**Kick-off: unmanned field carrier**

Vegetable growers and field research stations want one machine that carries tools over rows of different width and height. They are short of drivers, and have only a small farm workshop. We will build an unmanned, electric, four-wheeled carrier that changes its track and its height. Growers will bolt their own work modules on top.

Targets:

- Volume: 60 machines a year.
- Payload: 350 kg on the deck. For a moment, rough ground may leave the machine on two diagonal wheels.
- Mass: 550 kg with battery, without payload.
- Track: 900 to 1,350 mm between tyre centres, changed while rolling.
- Clearance between the wheels: 850 mm when raised.
- Deck: no higher than 1.2 m when lowered for loading, and kept level across a side slope of 15 per cent.
- Climb and park on a 20 per cent slope, fully loaded.
- Speed: 5 km/h. Work time: five hours on a charge.
- Steering: front wheels, all wheels, sideways, and turning on the spot.
- Transport: through a 1.5 m gate, and onto a trailer bed 3.2 m long. It needs lashing points, and a dead machine must be towable.
- Supply under 60 V DC, so that farm staff may work on it.
- An emergency stop within reach on all four sides and on the remote control. It must stop and hold every motion.
- Rain, mud, dust and crop contact, all season.
- A damaged wheel station is exchanged on the farm with hand tools and a hoist. One spare must serve all four places.

This is a premium product. Growers pay for reach over many crops and for few lost days, but parts cost still counts at this volume. Processes and suppliers are open.

---

## What the ground does to it

I expect to miss the mass target: the parts add up to an estimated 629 kg, still to be weighed. So I size for 629 + 350 = 979 kg.

- Four wheels: 979 × 9.81 / 4 = 2.4 kN each. Two diagonal wheels: 4.8 kN each.
- Climbing 20 per cent, with a tenth of the load square to the ground as rolling drag: 1.9 + 0.9 = 2.8 kN in all.
- A wheel's peak torque of 600 N m on a 285 mm radius pushes with 2.1 kN.

## Changing track and height

| Choice | Option | At the limits | Result |
|---|---|---|---|
| Track | Telescopic axles | 225 mm of travel and as much engaged takes 450 mm a side, the whole half track, where the battery must lie | No |
| | Arms that swing about upright axes | 395 mm arms, 5° to 115°, give a track of 809 to 1,530 mm | Yes |
| Height | Parallelogram in the arm | 4.8 kN × 0.395 m = 1.9 kN m to hold | No |
| | Upright slide in the leg | A screw takes 4.8 kN directly; stroke 280 mm | Yes |
| Steering axis | Beside the tyre, 150 mm from its middle | 2.1 kN × 0.15 m = 315 N m from thrust alone | No |
| | Through the tyre's middle | Thrust has no lever | Yes |

The arm is longer than the track needs, because the turning leg must pass the ledge on which the arm swings: 395 − 106 − 280 leaves about 9 mm.

Each wheel has its own motor, since a shaft from the body would cross the swing, the steering and the slide.

## Four axes from two motors

A 4.3 N m motor serves swing and wheel, and a 1.25 N m motor steering and lift. Both are frameless kits in our own housings, each with a spring-applied brake.

| Axis | Needs | Gets, rated / peak |
|---|---|---|
| Swing, strain wave 160:1 | 2.1 kN × 0.395 m = 830 N m at peak thrust | 410 / 1,000 N m |
| Steering, 100:1, then gears 68:30 | 0.7 × 4,800 N × 0.15 m / √8 = 180 N m, standing on two wheels | 241 / 420 N m |
| Lift, gears 50:15, screw 20 × 5 | 4.8 kN on two wheels | 4.45 / 12.5 kN |
| Wheel, hub reducer 60:1 | 2.8 kN / 4 × 0.285 m = 200 N m | 243 / 600 N m |

On two wheels the lift runs slightly over its rating, so it may move there only briefly. Its brake then holds 2 N m × 3.33 × 2π / 5 mm = 8.4 kN.

## Keeping moments out of the gears

**Swing.** A crossed roller ring carries the module. With the leg out it sees 4.8 × 0.395 + 2.1 × 1.06 = 4.1 kN m, against 8. The strain wave set carries torque only. The drum's bore and the spline's seat are cut in one set-up, so that the motor centres its own wave generator.

**Steering.** Two 32012 taper bearings stand 62 mm apart. At peak thrust the lower one sees 2.1 × 1.14 / 0.062 = 39 kN, and this size bears over 100 kN standing.

**Slide.** Two size 20 rails on a sled run in four blocks, 120 mm apart. On a side slope each block takes (4.8 × 146 + 0.7 × 607) / 240 = 4.7 kN across, and 2.1 × 607 / 240 = 5.3 kN from wheel thrust. With the direct forces and the thrust's yaw, the worst block sees about 11.5 kN in all, against 17.8 kN. A guard rides with the sled between tyre and rails.

## A body that may stand on two corners

Diagonal support twists the body by 4.8 kN × 0.765 m = 3.7 kN m. An open ladder would take this by bending its tubes. I close it to a box with 1.5 mm webs and floor and a 3 mm deck. The shear is 3.7 × 10⁶ / (2 × 430 × 225 × 1.5) = 13 MPa. The deck is held by 32 M8 screws, at 2.5 kN each along the sides, so the machine must not be driven without it. Work modules use the same screws.

## Pieces for 60 machines

| Family | Material | Process and what it asks |
|---|---|---|
| Frame tubes | S355 | Sawn square, drilled, welded |
| Webs, floor, ribs | S235 | Laser cut; ribs bent once |
| Corner pads | S355, 12 mm | Laser cut; threads made in a jig after welding |
| Deck, panels, hoods, guards | 5052, 2 and 3 mm | Laser cut, bent; flat facets |
| Swing ledge | 7075 | Milled; the slewing ring's seat and the reducer cup's pilot in one set-up |
| Arm, lid, yoke, leg plate, sled | 6061, but 7075 for the arm | Milled from plate; cutter radii in all pockets |
| Steering shaft, gear, pinion | 42CrMo4 | Turned; gears hobbed and hardened |
| Motor housings | 6061 | Turned; seats in one chucking |
| Motor shields and shafts | C45 | Turned; shaft journals ground |
| Drum, cap, pod and hub covers | ASA, 3 mm | Injection moulded; 1° of draft on the first three |

Four equal corners turn 60 machines into 240 of each cover. That is still few for a mould, and the mould cost is open.

Bought: tyres on 12-inch rims, reducers, bearings, rails, screws, brakes, encoders, drives, battery and computers.

## Power across turning joints

The 51 V, 150 Ah battery lies in the middle of the frame. Each corner has two 16 mm² cores and one control cable, which loop over the swing axis to a drive in the head. A slip ring in the hollow steering shaft feeds the second drive, in the leg, so steering twists no cable. The wheel motor's leads hang in a loop that gives the lift its stroke.

A stop cuts the torque of all eight drives, the supply of all sixteen brakes and both main contactors.

## Building and exchanging

Weld and coat the frame. Build the motors, then sled and leg, then the arm with its ledge. Lower the arm over the steering shaft, close it, and run the module on a bench. Fit the electrics, bolt on the modules, and screw down the deck last.

A corner comes off with six M12 screws and two plugs. A spare fits anywhere: its lashing ring fits either side of the ledge, and for the opposite side of the machine it takes over the old module's wheel, or its tyre is turned round on the rim, since the tread has a direction.

## Check against the brief

| Target | Verdict |
|---|---|
| 350 kg, two diagonal wheels | To be tested, with the payload centred on the deck: the arm's neck is estimated at 210 MPa, and 6061 yields at 240, too close for a part that bears the machine, so the arm is 7075, which yields above 400 but costs more; each tyre carries 490 of its 500 kg, which an estimated mass doesn't assure and a heavier battery narrows, so a stronger tyre must be looked for |
| 550 kg | Missed: about 629 kg, the price of bearing the full load on two corners. Question to the buyer: is this acceptable, with a heavier battery on top? |
| Track 900 to 1,350 mm | Range met, 809 to 1,530; changing it while rolling to be tested |
| 850 mm clearance | Met: 980 under the hanging lashing rings |
| Deck under 1.2 m | Met: 1,033 mm, which leaves 167 mm for the taller frame |
| Level on 15 per cent | Met: 280 / 1,530 = 18 per cent at the widest track |
| Climb and park on 20 per cent | Climb met by calculation, 3.4 kN rated against 2.8; park met too, since the brakes hold 480 N m a wheel against 134 needed |
| 5 km/h | Met: 6.1 |
| Five hours | Missed at full load and 5 km/h: 7.65 kWh allows a mean of 1.5 kW, but drag takes 0.96 kN × 1.39 m/s = 1.33 kW, the brakes 0.3 kW, and computers, sensors, radio and lamps 0.13 kW. The battery must hold over 5 × 1.76 = 8.8 kWh, plus losses to be tested, at about 9 kg per kWh as now, and the frame must be taller to take it, since the 32 mm free between the present one and the deck's bearers would bring it to 9.2 kWh at most, and the hub reducers' loss of 0.4 alone uses up what that leaves |
| Steering modes | Met: 330° reaches every wheel heading |
| Gate and trailer | Met: 1,279 mm wide, 2,757 long, arms drawn in |
| Lashing, towing | Lashing points met, with four 10 kN rings; wheel brakes released by screws behind plugs. Towing missed if the machine dies with its wheels crossed: the steering brakes have no such screws, and hold 2 N m × 100 × 68 / 30 = 453 N m against the ground's 180. They need a hand release too; then towing to be tested |
| Under 60 V | Met: the bus is held under 57 V |
| Stops on four sides | Buttons met: one at each end, one on each side and one on the remote control, since with fewer a side would be out of reach. Stopping and holding to be tested |
| Weather | To be tested; the body drains, and its units are sealed |
| Exchange on the farm | To be tested |
| Cost | Not costed |

The model that follows still has the present battery, frame, tyres and steering brakes. Four steps hold up its release:

1. Measure the draw, choose the battery, draw the frame taller to suit, then repeat the load sums and the tyre choice.
2. Settle the mass with the buyer.
3. Give the steering brakes a hand release.
4. Measure the shocks from rough ground at 5 km/h, and repeat the sums for arm, slide and bearings.

Two more trade-offs remain. The legs have no springs, so rough ground reaches the frame through the tyres alone. How far the shocks exceed the standing 4.8 kN is open until step 4 is done. The aerials also stand side by side on one bar across the deck's rear edge, where their reception has to be tested, above all behind a tall module. A strip along the deck's middle would spread them, but leave only about 0.8 m for a module, which would sit off centre and load the front wheels beyond the 4.8 kN reckoned here. In front of the bar a module of up to 1.4 m sits centred, if it clears one flat aerial 6 mm high; a longer one must carry the aerials itself.

design.py (build123d, millimetres) builds the pieces and their assembly, and ends with product, the parts list, where each made piece names the folder of its shop programs. Its other words: bodies: what moves as one, the first standing still; joins: how the copies of a body hold; joints: a tree, each at 0 in the pose drawn; stops: copies that meet at the end of a range; couples: gears, screws, belts and cables; rolls: how it runs on the floor; springs: their two ends; cables: drawn only; order: each copy with the way it comes from, and how far; show: about six seconds of the product at work; along: threaded on before the wire is fixed; carries: the load of its use; yearly: how many are made in a year; spec: the ratings, loads, sizes and flows of such a product; drives: what moves each axis; tools: tool points with their payload; tolerances: datums, sizes and fits that matter, by piece. Part 1 of 5:

FILE: design.py
"""Modular wheel-legged field carrier: a flat body on four equal corner modules, each with swing, steering, lift and wheel drive."""

import math
from collections import defaultdict

from build123d import *


# The body: x runs toward the antennas (the rear), heights count from a plane AXLE below the wheels' axles.
TUBE, TUBE_WALL, TUBE_R = 40, 3, 4  # frame tubes
CROSS_WALL, CROSS_R, LIGHT_WALL = 4, 6, 2  # the lower cross tubes; the wall of the posts and top tubes
WEB_T, WEB_Z, WAY_D, WEB_WAY = 1.5, (860, 1032), 50, (480, 972)  # webs, floor and deck close the frame to a box, which carries the twist when two wheels bear the whole load
RIVET_NUT = (11, 14, 17)  # M8: hole, countersunk head and length
FRAME_X, FRAME_Y, FRAME_LOW, FRAME_TOP = 840, 255, 835, 1057
TUBE_Y = FRAME_Y - TUBE / 2
CROSS_X = (395, 575, FRAME_X - TUBE / 2)
POST_X = (204, *CROSS_X[1:])
CROSS_HOLE_Y = 150
PAN_HOLE_X, DECK_HOLE_X, DECK_HOLE_Y = (100, 480), range(65, 716, 130), (60, 180)
SKIN, DECK_T, RIB_T = 2, 3, 4  # sheet thicknesses
SIDE_Y, SIDE_LOW, SIDE_TOP = 320, 833, 1034
PANEL_L, PANEL_GAP, PANEL_EDGE = 394, 3, 14
PANEL_PITCH = PANEL_L + PANEL_GAP
RIB_X = (PANEL_PITCH - PANEL_L / 2 + 2 * PANEL_EDGE, PANEL_PITCH + PANEL_L / 2)
RIB_Z, RIB_H, RIB_FLANGE, PANEL_ROW = 936, 192, 56, 75
SOCKET_Y, SOCKET_D, LEG_PLUGS = 283, 30, {"Power": (22, 30, 24, 24), "Bus": (-22, 20, 44, 14)}  # above the rib's middle, coupling thread, reach and diameter of the angled head
DECK_Z, DECK_X, DECK_Y, DECK_BEVEL, DECK_END_BEVEL, DECK_DROP = FRAME_TOP + DECK_T, 845, 260, 62, 24, 21
BEARER_X, BEARER = (130, 390, 650), (40, 25, 2)  # bearers under the deck: places; width, height and wall
END_Y, END_LOW, END_TOP = 259, 803, 1050
PAD_T, PAD_X, PAD_Y = 12, (555, 820), 110  # corner pads
PAD_SCREWS = [(x, y) for x in (-65, 0, 65) for y in (-235, -180)]  # from the swing axis
PAD_DOWELS = [(s * 32, -207) for s in (1, -1)]
SKID_X, SKID_FOOT, SKID_Y, SKID_LOW, SKID_T = 570, 440, 292, 794, 3
LAMP_L, LAMP_H, LAMP_T, LAMP_SCREWS = 174, 26, 10, 160
SIDE_LAMP_X, SIDE_LAMP_Z, END_LAMP_Y, END_LAMP_Z = 141, 808, 120, 828
BAR_X, BAR_Y, BAR_W, BAR_T, BAR_FOOT_Y, FOOT_H = 782, 360, 36, 8, 165, 26  # the aerial bar lies across the rear edge, which leaves the deck's middle to the work module
AERIAL_PITCH, WHIP_H, STUB_H, MAST_H = 66, 420, 52, 306
PUCKS = [(-717, -136), (770, 198)]
BATTERY = (730, 410, 160)  # battery and trays
TRAY_X, TRAY_L, TRAY_W, TRAY_T, TRAY_POST = 605, 380, 400, 5, (780, 163)
RESISTOR, RESISTOR_X, RESISTOR_LEAD_Y = (300, 110, 28), 590, 20  # the braking resistor under the floor

# The corner: the swing axis stands at PIVOT, and the steering axis ARM from it.
PIVOT, ARM = (700, 370), 395
CORNERS = {"rear right": (1, 1, 22), "front right": (-1, 1, 23), "front left": (-1, -1, 30), "rear left": (1, -1, 20)}  # side, side, swing from the body's length
SWING_RANGE, STEER_RANGE, LIFT_UP, LIFT_DOWN = (5, 115), 165, 12, 268  # ranges
ROOT_LOW, ROOT_TOP, ROOT_R, ROOT_BACK, ROOT_HEEL = 770, 797, 106, 258, (84, -160, 793)  # the heel: half width, start and underside; the ledge is sized for the slewing ring
EYE_AT = (-52, (ROOT_LOW + ROOT_TOP) / 2)
DRUM_R, DRUM_LOW, DRUM_TOP, DRUM_CROWN = 93, 815, 950, 978
COVER_WALL, DRAFT = 3, 1  # the moulded covers have draft
NECK_Y, NECK_X = 70, 125
TAIL_Y, BUFFER_X, BUFFER_T, BUFFER_GIVE, SWING_STOP_T = 12, (99, 108), 6, 2, 20  # the arm's tail and neck meet two buffers at the ends of the swing
HEAD_Y, HEAD_LOW, HEAD_TOP, HEAD_REAR, HEAD_BROW, HEAD_CREASE, HEAD_NOSE, HEAD_CHIN = 107, 798, 953, 127, 373, 470, 533, 515
NOSE_Y, NOSE_Z, HEAD_HEEL = 79, 873, (183, 831)
HEAD_SCREWS = [(x, 822) for x in (250, 440)]
CAP_SIDE = [(148, HEAD_TOP), (148, 1030), (172, 1080), (210, 1096), (298, 1096), (319, 1074), (319, HEAD_TOP)]
CAP_Y, CAP_CABLE_Z = 47, 997
CAP_SCREWS = [(x, s * (CAP_Y + 6)) for x in (170, 296) for s in (1, -1)]
DOME_X, DOME_D, DOME_H = 404, 62, 30

# Inside the arm
ARM_LOW, ARM_TOP, ARM_FLOOR, ARM_STEP = 800, 868, 812, 180
ARM_Y, ARM_NOSE = HEAD_Y - SKIN - 0.1, (508, 82)
LID_T, LID_REAR = 12, 132
LID_SCREWS = [(x, s * y) for x, y in ((170, 88), (250, 91), (332, 91), (480, 73)) for s in (1, -1)]
LID_DOWELS = [(210, 91), (452, -88)]
DRUM_SCREWS = [(106, s * 61) for s in (1, -1)]
MODULE, GEAR_TEETH, PINION_TEETH, GEAR_LOW, GEAR_W, BACKLASH = 2.5, 68, 30, 843, 22, 0.06  # the backlash is a share of the module
PINION_X = ARM - MODULE * (GEAR_TEETH + PINION_TEETH) / 2
TAPER = (60, 95, 23)  # taper roller bearing 32012
TAPER_LOW, TAPER_HIGH, CUP_SEAT, SHIM = 813, 875, TAPER[1] - 0.08, (60, 67, 1)
ABUTMENT, CAGE_ROOM, GEAR_HUB_D = SHIM[1], 4, 76  # the largest shoulder that a 32012 takes at its small face, and the room that its cage needs
SEAL = (75, 100, 10)
TAPER_CUP_W, TAPER_RIB_D = 17.5, 78
TOP_SEAL = (TAPER_RIB_D, TAPER[1], 5)
SHAFT_FLANGE, SHAFT_FLANGE_T, SHAFT_PCD, SHAFT_BORE, SHAFT_TIP = 140, 16, 110, 34, 44
NUT_T, RING_D, RING_T = 11, 56, 8
GEARBOX_L, GEARBOX_PCD, GEARBOX_PILOT, GEARBOX_SHAFT = 105, 70, 50, 25
HEAD_DRIVE_X, DRIVE_SIZE, STOP_R, STOP_LUG = 180, (76, 96, 32), 70, (80, 14)
HEAD_CLIP, HEAD_CLIP_LIFT, CLIP_D = (319, 55), 45, 18
SLIP_HEAD, SLIP_LEAD_TURN, SLIP_TAB = (30, 920, 930), 140, (66, 215)  # the slip ring's head: diameter, foot and top; where its leads leave; radius and angle of its torque tab
READER_SCREWS = [(ARM + s * 12, 50) for s in (1, -1)]
SWING_RATIO, STEER_RATIO, WHEEL_RATIO = 160, 100, 60
SLEW, SLEW_SPLIT, SLEW_LOW = (130, 205, 25), 168, 794  # crossed roller slewing ring, and the diameter between its rings
SLEW_TOP, SLEW_INNER, SLEW_OUTER = SLEW_LOW + SLEW[2], (145, 16, 11.25), (190, 12, 15)  # bolt circles: diameter, number, first angle
SPLINE_D, SPLINE_W, SPLINE_SEAT, CUP_D, CUP_L, CUP_BOSS, CUP_BORE, CUP_PCD = 155, 19, 835, 114, 31.3, 72, 32, 54  # strain wave set, size 45
SWING_MOTOR_Z, CUP_FACE, PLUG_D = SPLINE_SEAT + SPLINE_W, SPLINE_SEAT - CUP_L, 22

# The leg: x along the way that the wheel rolls, y outboard from the steering axis.
TYRE_D, TYRE_W, LUGS, LUG_H, AXLE = 570, 150, 26, 15, 300
RIM_D, RIM_W, RIM_FLANGE, DISC_Y, WHEEL_PCD = 304, 127, 344, -5, 114.3
HUB_CAP_D, HUB_CAP_Y, HUB_CAP_PCD, HUB_CAP_TURN = 276, -71, 44, 25
LEG_X, LEG_IN, LEG_OUT, LEG_WAIST, LEG_NOTCH, LEG_TIP, LEG_FACE = 208, 88, 235, 590, 480, 338, 203  # the cover is set out to leave the tyre room for mud
LEG_BROW, LEG_TOP, NOTCH_X, TIP_X, TIP_Y = 722, 744, 156, 172, 146
LEG_SCREW_Z = (510, 565, 620, 705)
YOKE_LOW, YOKE_TOP, YOKE_CROWN = 735, 760, 792
YOKE_PLAN = [(201, 202), (201, 98), (92, -76)]
HOOD_TOP, HOOD_RIM = (179, 180), (214, 220, 748)
HOOD_SCREWS, GEAR_HOOD_SCREWS = ([(s * x, y) for x, y in half for s in (1, -1)] for half in (((120, 12), (52, -60)), ((150, 72), (44, 92))))
HOOD_SEAM, HOOD_TONGUE = 2, 55
KNEE_X, KNEE_REACH, KNEE_H, KNEE_SLOPE = 75, 120, 90, 30

# Inside the leg
PLATE_Y, PLATE_T, PLATE_LOW, ARCH_R = TYRE_W / 2 + 25, 35, 250, 85
PLATE_X, PLATE_RIBS, LANE_T, WING_T, PLATE_WAIST, WING_LOW = LEG_X - SKIN - 0.1, (48, 114), 8, 12, 143, 558
PLATE_SCREWS, PLATE_DOWELS = ([(s * x, PLATE_Y + PLATE_T / 2) for x in xs for s in (1, -1)] for xs in ((83, 104), (60,)))
KNEE_TOP_SCREWS = [(s * x, y) for x, y in ((25, 84), (62, 0)) for s in (1, -1)]
KNEE_BACK_SCREWS = [(s * 60, z) for z in (672, 700) for s in (1, -1)]
RAIL_X, RAIL_W, RAIL_L, RAIL_TOP, RAIL_H, RAIL_PITCH, BLOCK_W, BLOCK_L = 110, 20, 480, 721, 30, 60, 44, 77.5  # profile rail 20, tapped from below
BLOCK_Y, BLOCK_Z, BLOCK_SHOULDER, RAIL_SHOULDER = PLATE_Y + 26, (294, 414), 5, 3
BLOCK_HOLES = [(a * 16, b * 18) for a in (1, -1) for b in (1, -1)]
RAIL_HOLES = [(k - 3.5) * RAIL_PITCH for k in range(8)]
RAIL_Y, RAIL_Z = BLOCK_Y + RAIL_H, RAIL_TOP - RAIL_L / 2
SLED_Y, SLED_T, SLED_X, SLED_SLOT = RAIL_Y - RAIL_SHOULDER, 20, RAIL_X + RAIL_W / 2, 40
SCREW_Y, SCREW_D, SCREW_LEAD, BALL_NUT_L, BALL_NUT_D, BALL_NUT_PCD, NUT_FLOAT = 146, 20, 5, 51, 36, 47, 0.3
SCREW_COVER_D, SCREW_COVER_SHUT, RETAINER, RETAINER_T = 68, 30, 70, 6
BALL_NUT_LOW = YOKE_LOW - RETAINER_T - LIFT_UP - BALL_NUT_L
BRIDGE_LOW, BRIDGE_T, SCREW_COVER_LOW = BALL_NUT_LOW + 10, 30, BALL_NUT_LOW + BALL_NUT_L - SCREW_COVER_SHUT
BRIDGE_SCREWS = [(s * x, BRIDGE_LOW + BRIDGE_T / 2) for x in (53, 70) for s in (1, -1)]
LIFT_MODULE, LIFT_TEETH, LIFT_LINE, LIFT_GEAR_Z = 1.5, (50, 38, 38, 15), 3, (761, 771)  # from the screw by two idlers to the motor, and the angle of their line
LIFT_REACH = [LIFT_MODULE * sum(a + b for a, b in zip(LIFT_TEETH[:k], LIFT_TEETH[1:])) / 2 for k in range(4)]
LIFT_AXES = [(r * math.cos(math.radians(LIFT_LINE)), SCREW_Y + r * math.sin(math.radians(LIFT_LINE))) for r in LIFT_REACH]
LIFT_MOTOR_AT, IDLER_PIN, IDLER_SEAT, LEG_DOWEL = LIFT_AXES[-1], (10, 30), 9.97, (8, 20)  # a bought pin has its size, so its seat is reamed under it
CASE_X, CASE_Y, CASE_TOP, CASE_ROOF = (-43, 182), 43, 778, 2
CASE_SCREWS = [(x, SCREW_Y + s * (CASE_Y - 8)) for x in (CASE_X[0] + 8, 38, CASE_X[1] - 8) for s in (1, -1)]
LEG_DRIVE_AT, LOOP_X, LOOP_LOW, SLED_LEAD_Z, SLED_LEAD_D = (-163, 668), (-120, -62), 456, 658, 24  # the wheel motor's leads hang between these two x
PLATE_SADDLE, SLED_SADDLES, SADDLE_LIFT = (-143, 596), [(-80, 630), (-80, 480)], 65
SHROUD_X, SHROUD_Y, SHROUD_Z, SHROUD_SCREW_Z = 147, 198, (492, 570, 720), (526, 552)
GUARD_Y, GUARD_Z, GUARD_SCREWS, APRON = PLATE_Y - 4, (206, 236, 540), [(s * 66, 232) for s in (1, -1)], (330, 60, 2)
GUARD_TONGUE_R, GUARD_TONGUE_Z = ARCH_R + 2, AXLE + LIFT_UP + LIFT_DOWN  # the splash guard's tongue covers the leg plate's arch with the leg drawn out
POD_ROWS = [(210, 58, 48, 186), (236, 139, 74, 212), (250, 140, 88, 226), (390, 146, 97, 226), (425, 146, 130, 198), (490, 146, 130, 198)]  # height, half width at the back and at the face, face
POD_BACK, POD_SHOULDER = 137, 181
POD_SCREWS = [(s * x, z) for x, z in ((88, 296), (70, 436)) for s in (1, -1)]

# The two motors, built from frameless kits; z = 0 is the mounting face
BIG = dict(stator=115, gap=87, bore=72, stack=(17, 42), wound=6.5, bearing=(17, 30, 7), length=55, shield=10, brake=(87, 36.3, 72, 14, 5), screw=(4, 45))
HUB_MOTOR = {**BIG, "brake": (103, 42.8, 90, 14, 5), "screw": (5, 50)}  # the large motor with the parking brake
SMALL = dict(stator=70, gap=51, bore=40, stack=(14, 32), wound=5, bearing=(12, 24, 6), length=43, shield=8, brake=(76, 32, 62, 10, 3), screw=(4, 40))
BIG_D, BIG_PCD, BIG_PILOT, BIG_REAR_PILOT, BIG_LEAD_Z, BIG_LEAD_D, PHASE_PITCH = 160, 140, 70, 116, 48, 6, 7
SMALL_SQUARE, SMALL_PCD, SMALL_PILOT = 80, 90, 50
SPIGOT, FLANGE_T, ENCODER_PITCH, ENCODER_LIFT, WAVE_GAP, RELEASE_PCD = 2, 6, 44, 10, 0.6, 70
WHEEL_MOTOR_Y = SLED_Y - BIG["length"] - FLANGE_T

PITCH = {3: 0.5, 4: 0.7, 5: 0.8, 6: 1, 8: 1.25, 10: 1.5, 12: 1.75}
CLEAR = {3: 3.4, 4: 4.5, 5: 5.5, 6: 6.6, 8: 9, 10: 11, 12: 13.5}
CAP_HEAD = {3: 5.5, 4: 7, 5: 8.5, 6: 10, 8: 13, 10: 16, 12: 18}
KEY_DEPTH = {3: 1.8, 5: 3, 8: 4, 14: 5.5}
PAD_DOWEL, LID_DOWEL, DOWEL_PLAY = 10, 6, 0.05
LEAD_IN, PILOT_PLAY, CLINCH_HOLE = 0.5, 0.02, 5.4
UP, DOWN = (0, 0, 1), (0, 0, -1)
FOOT = (Align.CENTER, Align.CENTER, Align.MIN)


# ---------------------------------------------------------------- features

def ring_of(pcd, count, start=0.0):
    turns = [math.radians(start + 360 * k / count) for k in range(count)]
    return [(pcd / 2 * math.cos(t), pcd / 2 * math.sin(t)) for t in turns]


def turned_by(degrees, x, y):
    t = math.radians(degrees)
    return x * math.cos(t) - y * math.sin(t), x * math.sin(t) + y * math.cos(t)


def both_x(half):
    """An outline from its +x half."""
    return [*half, *[(-x, y) for x, y in reversed(half)]]


def both_y(half):
    return [*half, *[(x, -y) for x, y in reversed(half)]]


def across_y(y):
    """The plane at y with x to the right and z up; it faces -y."""
    return Plane.XZ.offset(-y)


def outline(plane, points, radius=0.0):
    """A sketch of straight sides with round corners; it faces as the plane does."""
    area = sum(a[0] * b[1] - a[1] * b[0] for a, b in zip(points, [*points[1:], points[0]]))
    with BuildSketch(plane) as drawn:
        Polygon(*(points if area > 0 else points[::-1]), align=None)
        if radius:
            fillet(drawn.vertices(), radius)
    return drawn.sketch


def revolved(profile, mode=Mode.ADD):
    """Turns a profile of (radius, z) about z."""
    revolve(outline(Plane.XZ, profile), axis=Axis.Z, mode=mode)


def rod(d, low, high, at=(0, 0), mode=Mode.ADD):
    with Locations((*at, low)):
        Cylinder(d / 2, high - low, align=FOOT, mode=mode)


def block(xs, ys, zs, mode=Mode.ADD):
    with Locations(tuple(sum(v) / 2 for v in (xs, ys, zs))):
        Box(*(abs(v[1] - v[0]) for v in (xs, ys, zs)), mode=mode)


def holes(mouths, way, d, depth):
    """Plain holes that go from their mouths along way."""
    with Locations(*[Plane(m, z_dir=way).location for m in mouths]):
        Cylinder(d / 2, depth, align=FOOT, mode=Mode.SUBTRACT)


def lead_ins(mouths, way, d):
    with Locations(*[Plane(m, z_dir=way).location for m in mouths]):
        Cone(d / 2 + LEAD_IN, d / 2, LEAD_IN, align=FOOT, mode=Mode.SUBTRACT)


def blind_threads(mouths, way, size, depth, reamed=False):
    """Tapped or reamed holes, with the drill's run-on and point."""
    core, run_on = (round(size - 0.2, 1) / 2, 1) if reamed else (round(size - PITCH[size] + 0.01, 1) / 2, 3 * PITCH[size])
    holes(mouths, way, size, depth)
    holes(mouths, way, 2 * core, depth + run_on)
    with Locations(*[Plane(m, z_dir=way).offset(depth + run_on).location for m in mouths]):
        Cone(core, 0, core * math.tan(math.radians(20)), align=FOOT, mode=Mode.SUBTRACT)


def counterbores(mouths, way, size, sink, through):
    holes(mouths, way, CLEAR[size], through)
    holes(mouths, way, CAP_HEAD[size] + (1.5 if size < 10 else 2), sink)


def clip_reach(bundle):
    """From the middle of a cable clip's bundle: to its screw, and down to its foot."""
    return bundle / 2 + 7.5, bundle / 2 + 2.3


def keyseat(shaft_d, width, z, length):
    """A seat on the +x side for a round-ended key to DIN 6885 A."""
    with BuildSketch(Plane((shaft_d / 2 - KEY_DEPTH[width], 0, z), x_dir=UP, z_dir=(1, 0, 0))) as seat:
        SlotOverall(length, width)
    extrude(seat.sketch, amount=KEY_DEPTH[width] + 1, mode=Mode.SUBTRACT)


def keyway(bore, width, depth, low, high):
    block((0, bore / 2 + depth), (-width / 2, width / 2), (low, high), Mode.SUBTRACT)


def at_z(points, z, shift=(0, 0)):
    return [(x + shift[0], y + shift[1], z) for x, y in points]


def at_y(points, y):
    return [(x, y, z) for x, z in points]


def folded(facets, thickness, radius, seam=0.25):
    """Sheet bent to these outer faces. The first lies flat, its corners counterclockwise seen from outside;
    each other one is bent from the first before it that shares an edge with it. Where others meet, a seam is left."""
    facets = [[Vector(p) for p in f] for f in facets]
    sides = lambda f: list(zip(f, f[1:] + f[:1]))
    key = lambda a, b: tuple(round(v, 3) for v in (*a, *b))
    owner, bends = {key(a, b): 0 for a, b in sides(facets[0])}, {}
    for i in range(1, len(facets)):
        shared = [(owner[key(p, q)], p is a) for a, b in sides(facets[i]) for p, q in ((a, b), (b, a)) if key(p, q) in owner]
        bends[i], same_way = min(shared)
        facets[i] = facets[i][::-1] if same_way else facets[i]
        owner.update({key(a, b): i for a, b in sides(facets[i])})
    normals = [sum((a.cross(b) for a, b in sides(f)), Vector()).normalized() for f in facets]
    solids, ends = [], {}
    for i, (facet, normal) in enumerate(zip(facets, normals)):
        lines = []
        for a, b in sides(facet):
            j, along = owner.get(key(b, a)), (b - a).normalized()
            half = 0 if j is None else math.tan(math.radians(normal.get_angle(normals[j])) / 2)
            back = 0 if j is None else (radius + thickness) * half if bends.get(i) == j or bends.get(j) == i else thickness * half + seam
            lines.append((a + normal.cross(along) * back, along, j))
        corners = [q + e * ((p - q).dot(normal.cross(d)) / e.dot(normal.cross(d))) if d.cross(e).length > 1e-6 else q for (p, d, _), (q, e, _) in zip(lines[-1:] + lines, lines)]
        ends.update({(i, line[2]): side for line, side in zip(lines, sides(corners))})
        solids.append(Solid.extrude(Face(Wire.make_polygon(corners)), normal * -thickness))
    for child, parent in bends.items():
        (a, b), (c, d), normal = ends[parent, child], ends[child, parent], normals[parent]
        along = (b - a).normalized()
        a, b = a + along * max((d - a).dot(along), 0), b + along * min((c - b).dot(along), 0)
        others = [p for other, mate in bends.items() if other != child for p in (*ends[mate, other], *ends[other, mate])]
        a, b = (p + along * s * thickness * any((p - q).length < 3 * thickness for q in others) for p, s in ((a, 1), (b, -1)))  # reliefs where two bends meet
        edge = Face(Wire.make_polygon([a, b, b - normal * thickness, a - normal * thickness]))
        solids.append(Solid.revolve(edge, normal.get_angle(normals[child]), Axis(a - normal * (radius + thickness), along)))
    return solids[0].fuse(*solids[1:], tol=1e-4).clean()


def toothed(teeth, low, high, module=MODULE):
    """The envelope of an involute spur gear, 20 degrees, with a tooth on +x."""
    pitch, press = module * teeth / 2, math.radians(20)
    base, root, tip = pitch * math.cos(press), pitch - 1.25 * module, pitch + module
    involute = lambda r: math.tan(math.acos(base / r)) - math.acos(base / r)
    half = lambda r: (math.pi / 2 - BACKLASH) / teeth + involute(pitch) - involute(max(r, base))
    point = lambda r, t: Vector(r * math.cos(t), r * math.sin(t), low)
    edges = []
    for k in range(teeth):
        mid, step = 2 * math.pi * k / teeth, 2 * math.pi / teeth
        rising, falling = ([point(r, mid + s * half(r)) for r in (root, (root + pitch) / 2, pitch, (pitch + tip) / 2, tip)] for s in (-1, 1))
        edges += [Edge.make_spline(rising), Edge.make_three_point_arc(rising[-1], point(tip, mid), falling[-1]), Edge.make_spline(falling[::-1]),
                  Edge.make_three_point_arc(falling[0], point(root, mid + step / 2), point(root, mid + step - half(root)))]
    return Solid.extrude(Face(Wire(edges)), (0, 0, high - low))


# ---------------------------------------------------------------- the skin

def make_deck():
    z, low = DECK_Z, DECK_Z - DECK_DROP
    top = [(a * DECK_X, b * DECK_Y, z) for a, b in ((1, -1), (1, 1), (-1, 1), (-1, -1))]
    x, y = DECK_X + DECK_END_BEVEL, DECK_Y + DECK_BEVEL
    flanks = [[(-DECK_X, s * DECK_Y, z), (DECK_X, s * DECK_Y, z), (DECK_X - 30, s * y, low), (30 - DECK_X, s * y, low)] for s in (1, -1)]
    noses = [[(s * DECK_X, -DECK_Y, z), (s * DECK_X, DECK_Y, z), (s * x, DECK_Y - 6, low), (s * x, 6 - DECK_Y, low)] for s in (1, -1)]
    with BuildPart() as deck:
        add(folded([top, *flanks, *noses], DECK_T, DECK_T))
        holes(at_z(DECK_SCREWS, z), DOWN, CLEAR[8], DECK_T)  # these screws shut the frame's box, and also hold a work module
        holes(at_z(AERIAL_FEET, z), DOWN, CLEAR[6], DECK_T)
        holes(at_z(PUCKS, z), DOWN, 8, DECK_T)
        holes(at_z([COAX_WAY], z), DOWN, 25, DECK_T)  # way for the aerial leads
    return deck.part


DECK_SCREWS = [(a * x, b * y) for x, y in (*[(x, TUBE_Y) for x in DECK_HOLE_X], *[(CROSS_X[-1], y) for y in DECK_HOLE_Y]) for a in (1, -1) for b in (1, -1)]
AERIAL_FEET = [(BAR_X, BAR_FOOT_Y), (BAR_X, -BAR_FOOT_Y)]
COAX_WAY, COAX_D, COAX_SPREAD = (BAR_X - 40, 32), 2.5, [*ring_of(14, 9), *ring_of(4.4, 2)]


def make_side_panel():
    with BuildPart() as panel:
        extrude(outline(across_y(SIDE_Y), both_x([(PANEL_L / 2, SIDE_LOW), (PANEL_L / 2, SIDE_TOP)]), 3), amount=SKIN)
        holes(at_y(PANEL_SCREWS, SIDE_Y), (0, -1, 0), CLEAR[5], SKIN)
    return panel.part


SIDE_STOP_Z, STOP_HOLE = 1003, 22.4


def make_stop_panel():
    """The middle panel of either side; its stop button is reached from beside the track, between the legs."""
    with BuildPart() as panel:
        add(make_side_panel())
        holes([(0, SIDE_Y, SIDE_STOP_Z)], (0, -1, 0), STOP_HOLE, SKIN)
    return panel.part


PANEL_SCREWS = [(a * (PANEL_L / 2 - PANEL_EDGE), RIB_Z + b * PANEL_ROW) for a in (1, -1) for b in (1, -1)]
END_X = FRAME_X + SKIN
END_SCREWS = [(s * CROSS_HOLE_Y, z) for z in (FRAME_LOW + TUBE / 2, FRAME_TOP - TUBE / 2) for s in (1, -1)]
LAMP_LEAD, LAMP_RISER_X, LAMP_RISER_Y, LEAD_HOLE = 60, 778, 266, 12  # from a lamp's middle; where the lamps' leads rise
CHARGE_AT, BUTTON_AT, HANDLE_AT, HANDLE_PITCH = (-138, 940), (40, 962), (95, 932), 50
STOP_AT, CAMERA_AT, LIDAR_AT, SENSOR_SCREWS = (170, 965), (0, 985), (0, 915), 70  # both end panels have a stop button, and the front one has the sensors


def end_panel(cutouts):
    """The face and the two cheeks that line the corner recesses; cutouts are (y, z, diameter)."""
    x, back = END_X, RIB_X[1] + 3
    face = [(x, y, z) for y, z in both_x([(END_Y - 30, END_LOW), (END_Y, FRAME_LOW + 1), (END_Y, END_TOP)])]
    cheeks = [[(x, s * END_Y, FRAME_LOW + 1), (x, s * END_Y, END_TOP), (back, s * END_Y, END_TOP), (back, s * END_Y, FRAME_LOW + 1)] for s in (1, -1)]
    lamps = [(s * END_LAMP_Y + k * LAMP_SCREWS / 2, END_LAMP_Z, CLINCH_HOLE) for s in (1, -1) for k in (1, -1)]
    leads = [(s * (END_LAMP_Y - LAMP_LEAD), END_LAMP_Z, 7) for s in (1, -1)]
    with BuildPart() as panel:
        add(folded([face, *cheeks], SKIN, SKIN))
        for y, z, d in [*[(y, z, CLEAR[6]) for y, z in END_SCREWS], *lamps, *leads, *cutouts]:
            holes([(x, y, z)], (-1, 0, 0), d, SKIN)
    return panel.part


def make_rear_panel():
    return end_panel([(*STOP_AT, STOP_HOLE), (*CHARGE_AT, 36.4), (*BUTTON_AT, 19.2), *[(HANDLE_AT[0], HANDLE_AT[1] + s * HANDLE_PITCH / 2, CLEAR[4]) for s in (1, -1)]])


def make_front_panel():
    sensors = [(y + k * SENSOR_SCREWS / 2, z, CLEAR[4] if k else 14) for y, z in (CAMERA_AT, LIDAR_AT) for k in (-1, 0, 1)]
    return end_panel([(*STOP_AT, STOP_HOLE), *sensors])


def make_skid():
    """The guard rail under each side, which carries two lamps."""
    top, y = FRAME_LOW - WEB_T, SKID_Y
    flange = [(-SKID_X, FRAME_Y - TUBE + 5, top), (SKID_X, FRAME_Y - TUBE + 5, top), (SKID_X, y, top), (-SKID_X, y, top)]
    web = at_y(both_x([(SKID_X, top), (SKID_X, top - 17), (SKID_FOOT, SKID_LOW)]), y)
    with BuildPart() as skid:
        add(folded([flange, web], SKID_T, SKID_T))
        for s in (1, -1):
            block((s * (PAD_X[0] - 8), s * (SKID_X + 1)), (0, FRAME_Y + 8), (top - SKID_T, top), Mode.SUBTRACT)
            with BuildSketch(across_y(y)):
                with Locations((s * 350, SIDE_LAMP_Z + 1)):
                    SlotOverall(200, 14)
            extrude(amount=SKID_T, mode=Mode.SUBTRACT)
            holes([(s * x, TUBE_Y, top) for x in PAN_HOLE_X], DOWN, CLEAR[8], SKID_T)
            holes([(s * SIDE_LAMP_X + k * LAMP_SCREWS / 2, y, SIDE_LAMP_Z) for k in (1, -1)], (0, -1, 0), CLINCH_HOLE, SKID_T)
            holes([(s * (SIDE_LAMP_X - LAMP_LEAD), y, SIDE_LAMP_Z)], (0, -1, 0), 7, SKID_T)
            holes([(s * (SIDE_LAMP_X - LAMP_LEAD), LAMP_RISER_Y, top)], DOWN, LEAD_HOLE, SKID_T)
    return skid.part


def make_aerial_bar():
    with BuildPart() as bar:
        extrude(outline(Plane.XY, both_x([(BAR_W / 2, -BAR_Y), (BAR_W / 2, BAR_Y)]), 8), amount=BAR_T)
        holes([(0, k * AERIAL_PITCH, 0) for k in range(-5, 6)], UP, 8, BAR_T)
        holes([(0, s * BAR_FOOT_Y, 0) for s in (1, -1)], UP, CLEAR[6], BAR_T)
    return bar.part


HEAD_SLOPE = math.atan2(HEAD_TOP - NOSE_Z, HEAD_NOSE - HEAD_BROW)
DOME_PLANE = Plane((DOME_X, 0, HEAD_TOP - (DOME_X - HEAD_BROW) * math.tan(HEAD_SLOPE)), x_dir=(0, 1, 0), z_dir=(math.sin(HEAD_SLOPE), 0, math.cos(HEAD_SLOPE)))
DOME_SCREWS, DOME_LEAD = [(s * 22, 0) for s in (1, -1)], (-14, 18)


def make_head_cover():
    crease_z = HEAD_TOP - (HEAD_CREASE - HEAD_BROW) * math.tan(HEAD_SLOPE)
    chin_y = HEAD_Y + (NOSE_Y - HEAD_Y) * (HEAD_CHIN - HEAD_CREASE) / (HEAD_NOSE - HEAD_CREASE)
    rear, brow, crease, nose, chin, jaw = (lambda s, p=p: (p[0], s * p[1], p[2]) for p in (
        (HEAD_REAR, HEAD_Y, HEAD_TOP), (HEAD_BROW, HEAD_Y, HEAD_TOP), (HEAD_CREASE, HEAD_Y, crease_z),
        (HEAD_NOSE, NOSE_Y, NOSE_Z), (HEAD_CHIN, chin_y, HEAD_LOW), (HEAD_CREASE, HEAD_Y, HEAD_LOW)))
    top = [rear(-1), brow(-1), brow(1), rear(1)]
    slope = [brow(-1), crease(-1), nose(-1), nose(1), crease(1), brow(1)]
    front = [nose(-1), chin(-1), chin(1), nose(1)]
    flanks = [[rear(s), brow(s), crease(s), jaw(s), (HEAD_HEEL[0], s * HEAD_Y, HEAD_LOW), (HEAD_REAR, s * HEAD_Y, HEAD_HEEL[1])] for s in (1, -1)]
    cheeks = [[crease(s), nose(s), chin(s), jaw(s)] for s in (1, -1)]
    with BuildPart() as cover:
        add(folded([top, *flanks, slope, front, *cheeks], SKIN, SKIN))
        edge = SMALL_SQUARE / 2 + 2
        extrude(outline(Plane.XY.offset(HEAD_TOP), both_y([(PINION_X - edge, edge), (PINION_X + edge, edge)]), 4), amount=-SKIN, mode=Mode.SUBTRACT)
        extrude(outline(Plane.XY.offset(HEAD_TOP), both_y([(158, 26), (222, 26)]), 8), amount=-SKIN, mode=Mode.SUBTRACT)  # cable way under the cap
        holes(at_z(CAP_SCREWS, HEAD_TOP), DOWN, CLINCH_HOLE, SKIN)
        for s in (1, -1):
            holes(at_y(HEAD_SCREWS, s * HEAD_Y), (0, -s, 0), CLEAR[5], SKIN)
        holes([DOME_PLANE.from_local_coords(p) for p in DOME_SCREWS], -DOME_PLANE.z_dir, CLEAR[4], SKIN)
        holes([DOME_PLANE.from_local_coords(DOME_LEAD)], -DOME_PLANE.z_dir, 6, SKIN)
    return cover.part


GLAND, GLAND_Y, CORE_D = (16, 6, 20, 22), (24, 0, -24), 8  # thread, its length, spanner and height; for two cores of 16 mm2 and the control cable
CAP_CABLES = [(y, GLAND[0] + 0.3) for y in GLAND_Y]  # y and diameter of the holes in the cap's back


def motor_cap_body():
    """The cap's outside, with draft on all four sides."""
    lean = lambda z: (z - HEAD_TOP) * math.tan(math.radians(DRAFT))
    rear, front, top = CAP_SIDE[0][0], CAP_SIDE[-1][0], max(z for _, z in CAP_SIDE)
    with BuildPart() as body:
        extrude(outline(across_y(CAP_Y), [(x + lean(z) * ((x == rear) - (x == front)), z) for x, z in CAP_SIDE]), amount=2 * CAP_Y)
        extrude(outline(Plane.YZ, both_x([(CAP_Y, HEAD_TOP), (CAP_Y - lean(top + 1), top + 1)])), amount=front + 1, mode=Mode.INTERSECT)
        chamfer([e for e in body.edges() if abs(e.center().Y) > CAP_Y / 2 and e.center().Z > HEAD_TOP + 1], 6)
    return body.part


def motor_cap_skin():
    with BuildPart() as skin:
        add(motor_cap_body())
        with BuildSketch(Plane.XY.offset(HEAD_TOP)):  # ears in place of inner bosses
            with Locations(*[(x, 0) for x in {x for x, _ in CAP_SCREWS}]):
                SlotCenterToCenter(2 * CAP_SCREWS[0][1], 14, rotation=90)
        extrude(amount=COVER_WALL)
    return skin.part


def motor_cap_moulding():
    body = motor_cap_body()
    room = body - offset(body, amount=-COVER_WALL, openings=body.faces().sort_by(Axis.Z)[0], kind=Kind.INTERSECTION)
    with BuildPart() as cap:
        add(motor_cap_skin())
        add(room, mode=Mode.SUBTRACT)
        holes(at_z(CAP_SCREWS, HEAD_TOP), UP, CLEAR[4], COVER_WALL)
    return cap.part


def make_motor_cap():
    """The raised cap over the steering motor."""
    with BuildPart() as cap:
        add(motor_cap_moulding())
        for y, d in CAP_CABLES:
            holes([(CAP_SIDE[0][0], y, CAP_CABLE_Z)], (1, 0, 0), d, 2 * COVER_WALL)
    return cap.part


CROWN_R, KNUCKLE_Y, BULKHEAD_X = 56, 54, HEAD_REAR - 1
DRUM_LEAN = (DRUM_TOP - ARM_TOP) * math.tan(math.radians(DRAFT))


def upright(xs, half_y, top, draft=DRAFT):
    """A block that stands on the arm and narrows upward."""
    return Solid.extrude_taper(outline(Plane.XY.offset(ARM_TOP), both_y([(x, half_y) for x in xs])).face(), (0, 0, top - ARM_TOP), draft)


def drum_cover_skin():
    r = DRUM_R - DRUM_LEAN
    with BuildPart() as skin:
        revolved([(0, ARM_TOP), (DRUM_R, ARM_TOP), (r, DRUM_TOP - 5), (r - 5, DRUM_TOP), (CROWN_R + 12, DRUM_TOP), (CROWN_R, DRUM_CROWN), (0, DRUM_CROWN)])
        add(upright((0, BULKHEAD_X), KNUCKLE_Y, DRUM_TOP))
        add(upright((BULKHEAD_X - 4.6, BULKHEAD_X), HEAD_Y - 1, DRUM_TOP))  # the head's back wall
        add(upright((70, BULKHEAD_X), NECK_Y, ARM_TOP + COVER_WALL))
    return skin.part


def make_drum_cover():
    """The drum over the swing motor, with the knuckle that ducts its leads into the head."""
    w, r = COVER_WALL, DRUM_R - DRUM_LEAN
    with BuildPart() as cover:
        add(drum_cover_skin())
        revolved([(0, ARM_TOP), (DRUM_R - w, ARM_TOP), (r - w, DRUM_TOP - 6), (r - 6, DRUM_TOP - w), (CROWN_R + 10, DRUM_TOP - w), (CROWN_R - 2, DRUM_CROWN - w), (0, DRUM_CROWN - w)], Mode.SUBTRACT)
        add(upright((50, BULKHEAD_X + 5), KNUCKLE_Y - w, DRUM_TOP - w), mode=Mode.SUBTRACT)
        holes(at_z(DRUM_SCREWS, ARM_TOP), UP, CLEAR[5], w)
    return cover.part


def hood_edge(y):
    """The hood's half width where it follows the yoke's slanted flanks."""
    (x1, y1), (x2, y2) = YOKE_PLAN[1:]
    return x2 + 7 + (x1 - x2) / (y1 - y2) * (y - y2)


def hood_waist(x):
    return (x - hood_edge(0)) / (hood_edge(1) - hood_edge(0))


def sides_of(*points):
    """A facet on the +x side, and its twin."""
    return [[(s * x, y, z) for x, y, z in points] for s in (1, -1)]


def make_yoke_hood():
    """The inboard half of the dark lid over the yoke."""
    (tx, _), (rx, _, rz), back, step = HOOD_TOP, HOOD_RIM, YOKE_PLAN[2][1] - 6, LEG_IN - 3
    top = at_z(both_x([(hood_edge(back), back), (tx, hood_waist(tx)), (HOOD_TONGUE, hood_waist(tx)), (HOOD_TONGUE, 0)]), YOKE_CROWN)
    heel = (hood_edge(back), back, YOKE_LOW)
    apron = [top[0], heel, (-heel[0], *heel[1:]), top[-1]]
    flanks = sides_of(top[0], heel, (hood_edge(step), step, YOKE_LOW), (hood_edge(step), step, rz), (rx, hood_waist(rx), rz), top[1])
    with BuildPart() as hood:
        add(folded([top, apron, *flanks], SKIN, SKIN))
        holes([(0, 0, YOKE_CROWN)], DOWN, SEAL[0] + 3, SKIN)
        holes(at_z(HOOD_SCREWS, YOKE_CROWN), DOWN, CLEAR[4], SKIN)
    return hood.part


def make_gear_hood():
    """The lid's bevelled outboard half; it slides off with the leg in place."""
    (tx, ty), (rx, ry, rz), tongue = HOOD_TOP, HOOD_RIM, HOOD_TONGUE - HOOD_SEAM
    seam = hood_waist(tx) + HOOD_SEAM
    top = at_z(both_x([(tongue, HOOD_SEAM), (tongue, seam), (tx, seam), (tx, ty)]), YOKE_CROWN)
    bevel = [top[3], (rx, ry, rz), (-rx, ry, rz), top[4]]
    with BuildPart() as cover:
        add(folded([top, bevel, *sides_of(top[2], (rx, hood_waist(rx) + HOOD_SEAM, rz), (rx, ry, rz), top[3])], SKIN, SKIN))
        holes([(0, 0, YOKE_CROWN)], DOWN, SEAL[0] + 3, SKIN)
        holes(at_z(GEAR_HOOD_SCREWS, YOKE_CROWN), DOWN, CLEAR[4], SKIN)
    return cover.part


def make_leg_shield():
    """The upper, standing-out half of the grey leg cover."""
    x, brow, lip = LEG_X, HOOD_RIM[1] - 5, LEG_FACE + 0.5
    face = at_y([(x, LEG_WAIST), (-x, LEG_WAIST), (-x, LEG_BROW), (x, LEG_BROW)], LEG_OUT)
    flanks = [[(s * x, y, z) for y, z in ((LEG_OUT, LEG_WAIST), (LEG_OUT, LEG_BROW), (brow, LEG_TOP), (LEG_IN, LEG_TOP), (LEG_IN, LEG_WAIST), (lip, LEG_WAIST))] for s in (1, -1)]
    bevel = [(x, LEG_OUT, LEG_BROW), (-x, LEG_OUT, LEG_BROW), (-x, brow, LEG_TOP), (x, brow, LEG_TOP)]
    under = [(x, LEG_OUT, LEG_WAIST), (-x, LEG_OUT, LEG_WAIST), (-x, lip, LEG_WAIST), (x, lip, LEG_WAIST)]
    with BuildPart() as shield:
        add(folded([face, *flanks, bevel, under], SKIN, SKIN))
        for s in (1, -1):
            holes([(s * x, PLATE_Y + WING_T / 2, z) for z in LEG_SCREW_Z[2:]], (-s, 0, 0), CLEAR[5], SKIN)
    return shield.part


def make_leg_skirt():
    """The lower half of the grey leg cover, with the notch in which the drive pod rises."""
    x, top = LEG_X, LEG_WAIST - 0.5
    face = at_y(both_x([(x, top), (x, LEG_NOTCH), (TIP_X, LEG_TIP), (NOTCH_X, LEG_TIP), (NOTCH_X, LEG_NOTCH)]), LEG_FACE)
    flanks = [[(s * x, y, z) for y, z in ((LEG_FACE, top), (LEG_FACE, LEG_NOTCH), (LEG_IN, LEG_NOTCH), (LEG_IN, top))] for s in (1, -1)]
    tapers = [[(s * x, LEG_FACE, LEG_NOTCH), (s * TIP_X, LEG_FACE, LEG_TIP), (s * TIP_X, TIP_Y, LEG_TIP), (s * x, LEG_IN, LEG_NOTCH)] for s in (1, -1)]
    with BuildPart() as skirt:
        add(folded([face, *flanks, *tapers], SKIN, SKIN))
        for s in (1, -1):
            holes([(s * x, PLATE_Y + WING_T / 2, z) for z in LEG_SCREW_Z[:2]], (-s, 0, 0), CLEAR[5], SKIN)
    return skirt.part


POD_FLOOR, POD_FACE = SLED_Y + SLED_T + COVER_WALL, max(row[-1] for row in POD_ROWS)
POD_PLUGS = [(s * RELEASE_PCD / 2, AXLE) for s in (1, -1)]  # a key reaches the brake's release screws through them


def pod_loft(rows, wall=0.0):
    """Through level cuts; its sides and its two ends have draft toward the face."""
    lean, cuts = math.tan(math.radians(DRAFT)), []
    for (z, back, front, face), rise in zip(rows, (lean, lean, 0, 0, 0, -lean)):
        half = [(back - wall, POD_BACK), (back - wall - lean * (POD_SHOULDER - POD_BACK), POD_SHOULDER - wall / 2), (front - wall / 2, face - wall)]
        cuts.append(Wire.make_polygon([(x, y, z + rise * (y - POD_BACK)) for x, y in both_x(half)]))
    return Solid.make_loft(cuts, ruled=True)


def pod_cones(r, start):
    """About the four screws, from that depth outward."""
    high = LEG_OUT - start
    return [Solid.make_cone(r, r + high * math.tan(math.radians(DRAFT)), high, Plane((x, start, z), z_dir=(0, 1, 0))) for x, z in POD_SCREWS]


def drive_pod_skin():
    with BuildPart() as skin:
        add(pod_loft(POD_ROWS))
        add(pod_cones(5, POD_FLOOR), mode=Mode.SUBTRACT)
    return skin.part


def make_drive_pod():
    """The dark, faceted cover over the wheel motor; it rises and falls with the wheel."""
    w = COVER_WALL
    inside = [(z + dz, back + wider, front, face) for (z, back, front, face), (dz, wider) in zip(POD_ROWS, ((w, 2), (w, 0), (w / 2, 0), (-w / 3, 0), (-w / 3, 0), (1, 0)))]
    with BuildPart() as pod:
        add(drive_pod_skin())
        add(pod_loft(inside, w) - pod_cones(7.4, POD_FLOOR - w), mode=Mode.SUBTRACT)
        holes(at_y(POD_SCREWS, POD_FLOOR), (0, -1, 0), CLEAR[5], w)
        holes(at_y(POD_PLUGS, POD_FACE), (0, -1, 0), PLUG_D, w)
    return pod.part


def make_shroud():
    """The plate that shuts the notch when the leg is drawn out, and guides the wheel motor's leads."""
    x, (low, high, top) = SHROUD_X, SHROUD_Z
    face = at_y(both_x([(x, low), (x, high), (x - 2 * SKIN, high + 8), (x - 2 * SKIN, top)]), SHROUD_Y)[::-1]
    flanks = [[(s * x, y, z) for y, z in ((SHROUD_Y, low), (SHROUD_Y, high), (SLED_Y, high), (SLED_Y, low))] for s in (1, -1)]
    with BuildPart() as shroud:
        add(folded([face, *flanks], SKIN, SKIN))
        for s in (1, -1):
            holes([(s * x, SLED_Y + SLED_T / 2, z) for z in SHROUD_SCREW_Z], (-s, 0, 0), CLEAR[5], SKIN)
    return shroud.part


def make_splash_guard():
    """It rides on the sled between the tyre and the rails, and its tongue keeps the leg plate's arch shut at any height."""
    x, (low, knee, top), lap, tab = SHROUD_X + SKIN, GUARD_Z, POD_BACK + 3, SHROUD_Z[0] + 4
    face = at_y(both_x([(POD_ROWS[0][1], low), (x - 2 * SKIN, knee - 2), (x, knee + 4), (x, top)]), GUARD_Y)
    flanks = [[(s * x, y, z) for y, z in ((GUARD_Y, knee + 4), (GUARD_Y, top), (SLED_Y + SLED_T, top), (SLED_Y + SLED_T, tab), (lap, tab - 20), (lap, knee + 4))] for s in (1, -1)]
    with BuildPart() as guard:
        add(folded([face, *flanks], SKIN, SKIN))
        with BuildSketch(across_y(GUARD_Y + SKIN)):
            with Locations((0, top)):
                SlotCenterToCenter(2 * (GUARD_TONGUE_Z - top), 2 * GUARD_TONGUE_R, rotation=90)
                Rectangle(2 * SLED_X, GUARD_TONGUE_R, align=(Align.CENTER, Align.MAX))
            fillet([v for v in vertices() if abs(v.X) < SLED_X - 1 and abs(v.Y - top) < 1], 10)
        extrude(amount=SKIN)
        holes([(0, GUARD_Y, AXLE)], (0, 1, 0), BIG_D + 2, SKIN)
        holes(at_y(GUARD_SCREWS, GUARD_Y), (0, 1, 0), CLEAR[5], SKIN)
        for s in (1, -1):
            holes([(s * x, SLED_Y + SLED_T / 2, SHROUD_SCREW_Z[0])], (-s, 0, 0), CLEAR[5], SKIN)
    return guard.part


HUB_PILOT, HUB_PILOT_T = 66, 8
BOLT_SEAT, BOLT_CONE, BOLT_PITCH = DISC_Y - 9, (24, 14), 1.5  # the rim's embossed seats of 60 degrees, for wheel bolts M12 x 1.5
BOLT_CONE_L = (BOLT_CONE[0] - BOLT_CONE[1]) / 2 / math.tan(math.radians(30))
HUB_CAP_REACH = DISC_Y - HUB_PILOT_T - HUB_CAP_Y - COVER_WALL


HUB_CAP_H = 20


def hub_cap_skin():
    r = HUB_CAP_D / 2
    with BuildPart() as skin:
        revolved([(0, 0), (r - 8, 0), (r - 0.3, 8), (r, HUB_CAP_H), (0, HUB_CAP_H)])
    return skin.part


def make_hub_cap():
    """The slotted disc in the rim; z = 0 is its face."""
    w, r, slots = COVER_WALL, HUB_CAP_D / 2, Plane.XY.rotated((0, 0, 90 - HUB_CAP_TURN))
    with BuildPart() as cap:
        add(hub_cap_skin())
        revolved([(0, w), (r - 9.2, w), (r - w - 0.3, 9.2), (r - w, HUB_CAP_H), (0, HUB_CAP_H)], Mode.SUBTRACT)
        with BuildSketch(slots):
            with GridLocations(0, 132, 1, 2):
                SlotOverall(110, 12)
            with GridLocations(144, 0, 2, 1):
                SlotOverall(56, 12)
        extrude(amount=w, mode=Mode.SUBTRACT)
        with BuildSketch(slots.offset(w)):  # stiffening ribs
            with GridLocations(0, 68, 1, 2):
                Rectangle(2 * r - 36, 1.8)
        extrude(amount=3 * w, taper=DRAFT)
        holes(at_z(ring_of(HUB_CAP_PCD, 5), 0), UP, CLEAR[5], w)
    return cap.part


CASING = [(RIM_FLANGE / 2 + 1, RIM_W / 2), (210, 72), (244, 64), (260, 48), (267, 28)]  # bead, wall, shoulder and tread: radius, half width
LUG_ROWS = [(-5, 263, TYRE_D / 2, -6, 12), (24, 262, 284, -1, 14), (47, 252, 279, 3, 16), (65, 230, 270, 5, 17), (TYRE_W / 2, 226, 254, 6, 17)]  # across, foot, top, degrees on, half width


def make_tyre():
    """A tubeless lug tyre about z, with staggered bars that wrap over its shoulders."""
    seat, bead, flip = RIM_D / 2, RIM_W / 2, lambda p: (p[0], -p[1])
    sections = [outline(Plane.XY.offset(z).rotated((0, 0, turn)), both_y([(foot, half + 2), (top - 0.3, half - 2)])).wire() for z, foot, top, turn, half in LUG_ROWS]
    lug = Solid.make_loft(sections, ruled=True)
    with BuildPart() as tyre:
        with BuildSketch(Plane.XZ):
            with BuildLine():
                for side in (CASING, [flip(p) for p in CASING]):
                    ThreePointArc(*side[:3])
                    ThreePointArc(*side[2:])
                ThreePointArc(CASING[-1], (TYRE_D / 2 - LUG_H, 0), flip(CASING[-1]))
                Polyline(CASING[0], (seat, bead), (seat, -bead), flip(CASING[0]))
            make_face()
        revolve(axis=Axis.Z)
        add([side.rotate(Axis.Z, 360 * (k + half) / LUGS + 6) for k in range(LUGS) for side, half in ((lug, 0), (lug.mirror(Plane.XY), 0.5))])
        revolved(both_y([(seat - 1, bead - 12), (206, 61), (236, 55), (255, 26)]), Mode.SUBTRACT)
    return tyre.part

def make_rim():
    """A pressed steel rim 5J x 12, five holes on 114.3; +z is outboard."""
    seat, bead, lip, well, t = RIM_D / 2, RIM_W / 2, RIM_FLANGE / 2, 134, 3
    outer = [(lip, bead + 6), (lip, bead), (seat, bead), (seat, 42), (well, 30)]
    inner = [(well - t, 32), (seat - t, 44), (seat - t, bead + t), (lip - 6, bead + t), (lip - t, bead + 6)]
    with BuildPart() as rim:
        revolved([*outer, *[(a, -b) for a, b in reversed(outer)], *[(a, -b) for a, b in reversed(inner)], *inner])
        rod(2 * well - t, DISC_Y - 4, DISC_Y)
        rod(HUB_PILOT + 0.1, DISC_Y - 4, DISC_Y, mode=Mode.SUBTRACT)
        with Locations(*at_z(ring_of(WHEEL_PCD, 5), BOLT_SEAT)):
            Cone(15, 19, DISC_Y - 4 - BOLT_SEAT, align=FOOT)
            Cone(BOLT_CONE[0] / 2, BOLT_CONE[1] / 2, BOLT_CONE_L, align=FOOT, mode=Mode.SUBTRACT)
        holes(at_z(ring_of(WHEEL_PCD, 5), DISC_Y), DOWN, BOLT_CONE[1] + 1, DISC_Y - BOLT_SEAT)
        with Locations(Plane((seat - 8.5, 0, -38), z_dir=DOWN).location):
            Cylinder(4, 26, align=FOOT)  # valve
    return rim.part


# ---------------------------------------------------------------- the frame and its trays

def square_tube(length, wall=TUBE_WALL, corner=TUBE_R, size=(TUBE, TUBE)):
    """Along x, about its middle."""
    with BuildPart() as tube:
        with BuildSketch(Plane.YZ):
            RectangleRounded(*size, corner)
            RectangleRounded(size[0] - 2 * wall, size[1] - 2 * wall, corner - wall, mode=Mode.SUBTRACT)
        extrude(amount=length / 2, both=True)
    return tube.part


LONG_L, CROSS_L, POST_L = 2 * FRAME_X, 2 * (FRAME_Y - TUBE), FRAME_TOP - FRAME_LOW - 2 * TUBE


def rivet_holes(xs, wall):
    with Locations(*[(s * x, 0, TUBE / 2) for x in xs for s in (1, -1)]):
        CounterSinkHole(RIVET_NUT[0] / 2, RIVET_NUT[1] / 2, wall, 90)


def make_long_tube():
    with BuildPart() as tube:
        add(square_tube(LONG_L))
        rivet_holes(PAN_HOLE_X, TUBE_WALL)
    return tube.part


def make_top_tube():
    with BuildPart() as tube:
        add(square_tube(LONG_L, LIGHT_WALL))
        rivet_holes(DECK_HOLE_X, LIGHT_WALL)
    return tube.part


def make_end_tube():
    """The upper cross tube: the deck is screwed to its top, and the end panel to its -y side."""
    with BuildPart() as tube:
        add(square_tube(CROSS_L))
        rivet_holes(DECK_HOLE_Y, TUBE_WALL)
        holes([(s * CROSS_HOLE_Y, -TUBE / 2, 0) for s in (1, -1)], (0, 1, 0), 6, TUBE_WALL)
    return tube.part


def make_cross_tube():
    with BuildPart() as tube:
        add(square_tube(CROSS_L, CROSS_WALL, CROSS_R))
        holes([(s * CROSS_HOLE_Y, 0, TUBE / 2) for s in (1, -1)], DOWN, 6, CROSS_WALL)
    return tube.part


def make_post():
    with BuildPart() as tube:
        add(square_tube(POST_L, LIGHT_WALL))
        holes([(0, 0, TUBE / 2)], DOWN, 7, LIGHT_WALL)  # vent
    return tube.part


WEB_X, WEB_Y = FRAME_X - TUBE, FRAME_Y - TUBE


def make_side_web():
    """Welded along its edges and to the posts, on the inside of the frame; a leg's cables pass each of its holes."""
    with BuildPart() as web:
        with BuildSketch():
            Polygon(*both_x([(WEB_X, z) for z in WEB_Z]), align=None)
            with Locations(*[(s * x, FRAME_LOW) for x in CROSS_X[:2] for s in (1, -1)]):
                RectangleRounded(TUBE + 1, 2 * TUBE + 1, CROSS_R, mode=Mode.SUBTRACT)
        extrude(amount=WEB_T)
        holes([(s * WEB_WAY[0], WEB_WAY[1], 0) for s in (1, -1)], UP, WAY_D, WEB_T)
    return web.part


def make_bulkhead():
    """Shuts each end of the frame's box, with a hole behind each thing on either end panel."""
    with BuildPart() as bulkhead:
        extrude(outline(Plane.XY, both_x([(WEB_Y - WEB_T, z) for z in WEB_Z])), amount=WEB_T)
        holes(at_z([CHARGE_AT, BUTTON_AT, STOP_AT], 0), UP, WAY_D, WEB_T)
        holes(at_z([CAMERA_AT, LIDAR_AT], 0), UP, LEAD_HOLE, WEB_T)
    return bulkhead.part


BEARER_L, BEARER_R = CROSS_L - 6, BEARER[2] + 0.5


def make_deck_bearer():
    """Stitch welded under the deck, so that it comes off with it and leaves the battery free."""
    with BuildPart() as bearer:
        add(square_tube(BEARER_L, BEARER[2], BEARER_R, BEARER[:2]))
    return bearer.part


def make_rib():
    """Carries the side panels; its two holes take a leg's sockets, or the cables that run past the battery. The web's outer face is x = 0."""
    y, h = SIDE_Y - SKIN, RIB_H / 2
    web = [(0, FRAME_Y, -h), (0, y, -h), (0, y, h), (0, FRAME_Y, h)]
    flange = [(0, y, -h), (0, y, h), (-RIB_FLANGE, y, h), (-RIB_FLANGE, y, -h)]
    with BuildPart() as rib:
        add(folded([web, flange], RIB_T, RIB_T))
        holes([(0, SOCKET_Y, dz) for dz, *_ in LEG_PLUGS.values()], (-1, 0, 0), SOCKET_D + 0.4, RIB_T)
        holes([(-x, y, s * PANEL_ROW) for x in (PANEL_EDGE, 3 * PANEL_EDGE + PANEL_GAP) for s in (1, -1)], (0, -1, 0), 5, RIB_T)
    return rib.part


def at_neck(x, back):
    """A place behind the flank of the arm's neck, with the arm swung in."""
    return turned_by(SWING_RANGE[0], x, -NECK_Y - back)


def at_tail(x, back):
    """A place behind the flank of the arm's tail, with the arm swung out."""
    return turned_by(SWING_RANGE[1], -x, -TAIL_Y - back)


PAD_EDGE = PAD_X[0] + 8


def make_corner_pad():
    """Welded under the frame's corner; the swing axis is its origin, and z = 0 its middle. Its horn carries the swing stop, and meets the arm when a buffer has given."""
    low, x0, x1, y0, y1, (near, far) = -PAD_T / 2, PAD_EDGE - PIVOT[0], PAD_X[1] - PIVOT[0], PAD_Y - PIVOT[1], FRAME_Y - PIVOT[1] - 10, BUFFER_X
    horn = [at_neck(far + 6, BUFFER_GIVE), at_neck(NECK_Y + 2, BUFFER_GIVE), at_tail(near - 2, BUFFER_GIVE), at_tail(far + 8, BUFFER_GIVE), (40, y1)]
    with BuildPart() as pad:
        extrude(outline(Plane.XY.offset(low), [(x0, y0), (x1, y0), *horn, (x0, y1)], 3), amount=PAD_T)
        holes(at_z(PAD_SCREWS, low), UP, 12, PAD_T)
        holes(at_z(PAD_DOWELS, low), UP, PAD_DOWEL + DOWEL_PLAY, PAD_T)
        holes([(TRAY_POST[0] - PIVOT[0], TRAY_POST[1] - PIVOT[1], low)], UP, 6, PAD_T)
    return pad.part


def make_swing_stop():
    """Welded on the corner pad's horn; a buffer is bonded to each of its two slanted faces. z = 0 is its middle."""
    (near, far), back = BUFFER_X, END_Y + 3 - PIVOT[1]
    neck, tail = [at_neck(x, BUFFER_T) for x in (far + 2, NECK_Y + 6)], [at_tail(x, BUFFER_T) for x in (near - 1, far + 14)]
    with BuildPart() as stop:
        extrude(outline(Plane.XY, [(neck[0][0], back), *neck, *tail, (tail[1][0] + 6, back)], 1), amount=SWING_STOP_T / 2, both=True)
    return stop.part


def ears(size):
    """The four screw holes of a cased unit."""
    return [(a * (size[0] / 2 - 8), b * (size[1] / 2 + 6)) for a in (1, -1) for b in (1, -1)]


SKID_LEAD_HOLES, PAN_LEAD_HOLES = ([(a * x, b * y) for a in (1, -1) for b in (1, -1)] for x, y in ((SIDE_LAMP_X - LAMP_LEAD, LAMP_RISER_Y), (LAMP_RISER_X, END_LAMP_Y - LAMP_LEAD)))
RESISTOR_LEADS, RESISTOR_SCREWS = [(LAMP_RISER_X, s * RESISTOR_LEAD_Y) for s in (1, -1)], [(RESISTOR_X + x, y) for x, y in ears(RESISTOR)]
PAN_DRAINS = [(a * x, b * y) for x, y in ((350, 195), (440, 195), (620, 90)) for a in (1, -1) for b in (1, -1)]


def make_belly_pan():
    """The floor of the frame's box, welded to the tubes and to the corner pads' edges."""
    y = SIDE_Y - SKIN - 0.5
    half = [(RIB_X[1], y), (RIB_X[1], FRAME_Y + 1), (PAD_EDGE, FRAME_Y + 1), (PAD_EDGE, PAD_Y), (FRAME_X - 15, PAD_Y)]
    with BuildPart() as pan:
        extrude(outline(Plane.XY, both_x(both_y(half)), 3), amount=WEB_T)
        holes([(a * x, b * TUBE_Y, 0) for x in PAN_HOLE_X for a in (1, -1) for b in (1, -1)], UP, RIVET_NUT[1] + 2, WEB_T)
        holes(at_z(SKID_LEAD_HOLES + PAN_LEAD_HOLES + RESISTOR_LEADS + PAN_DRAINS, 0), UP, LEAD_HOLE, WEB_T)
        holes(at_z(RESISTOR_SCREWS, 0), UP, CLINCH_HOLE, WEB_T)
    return pan.part
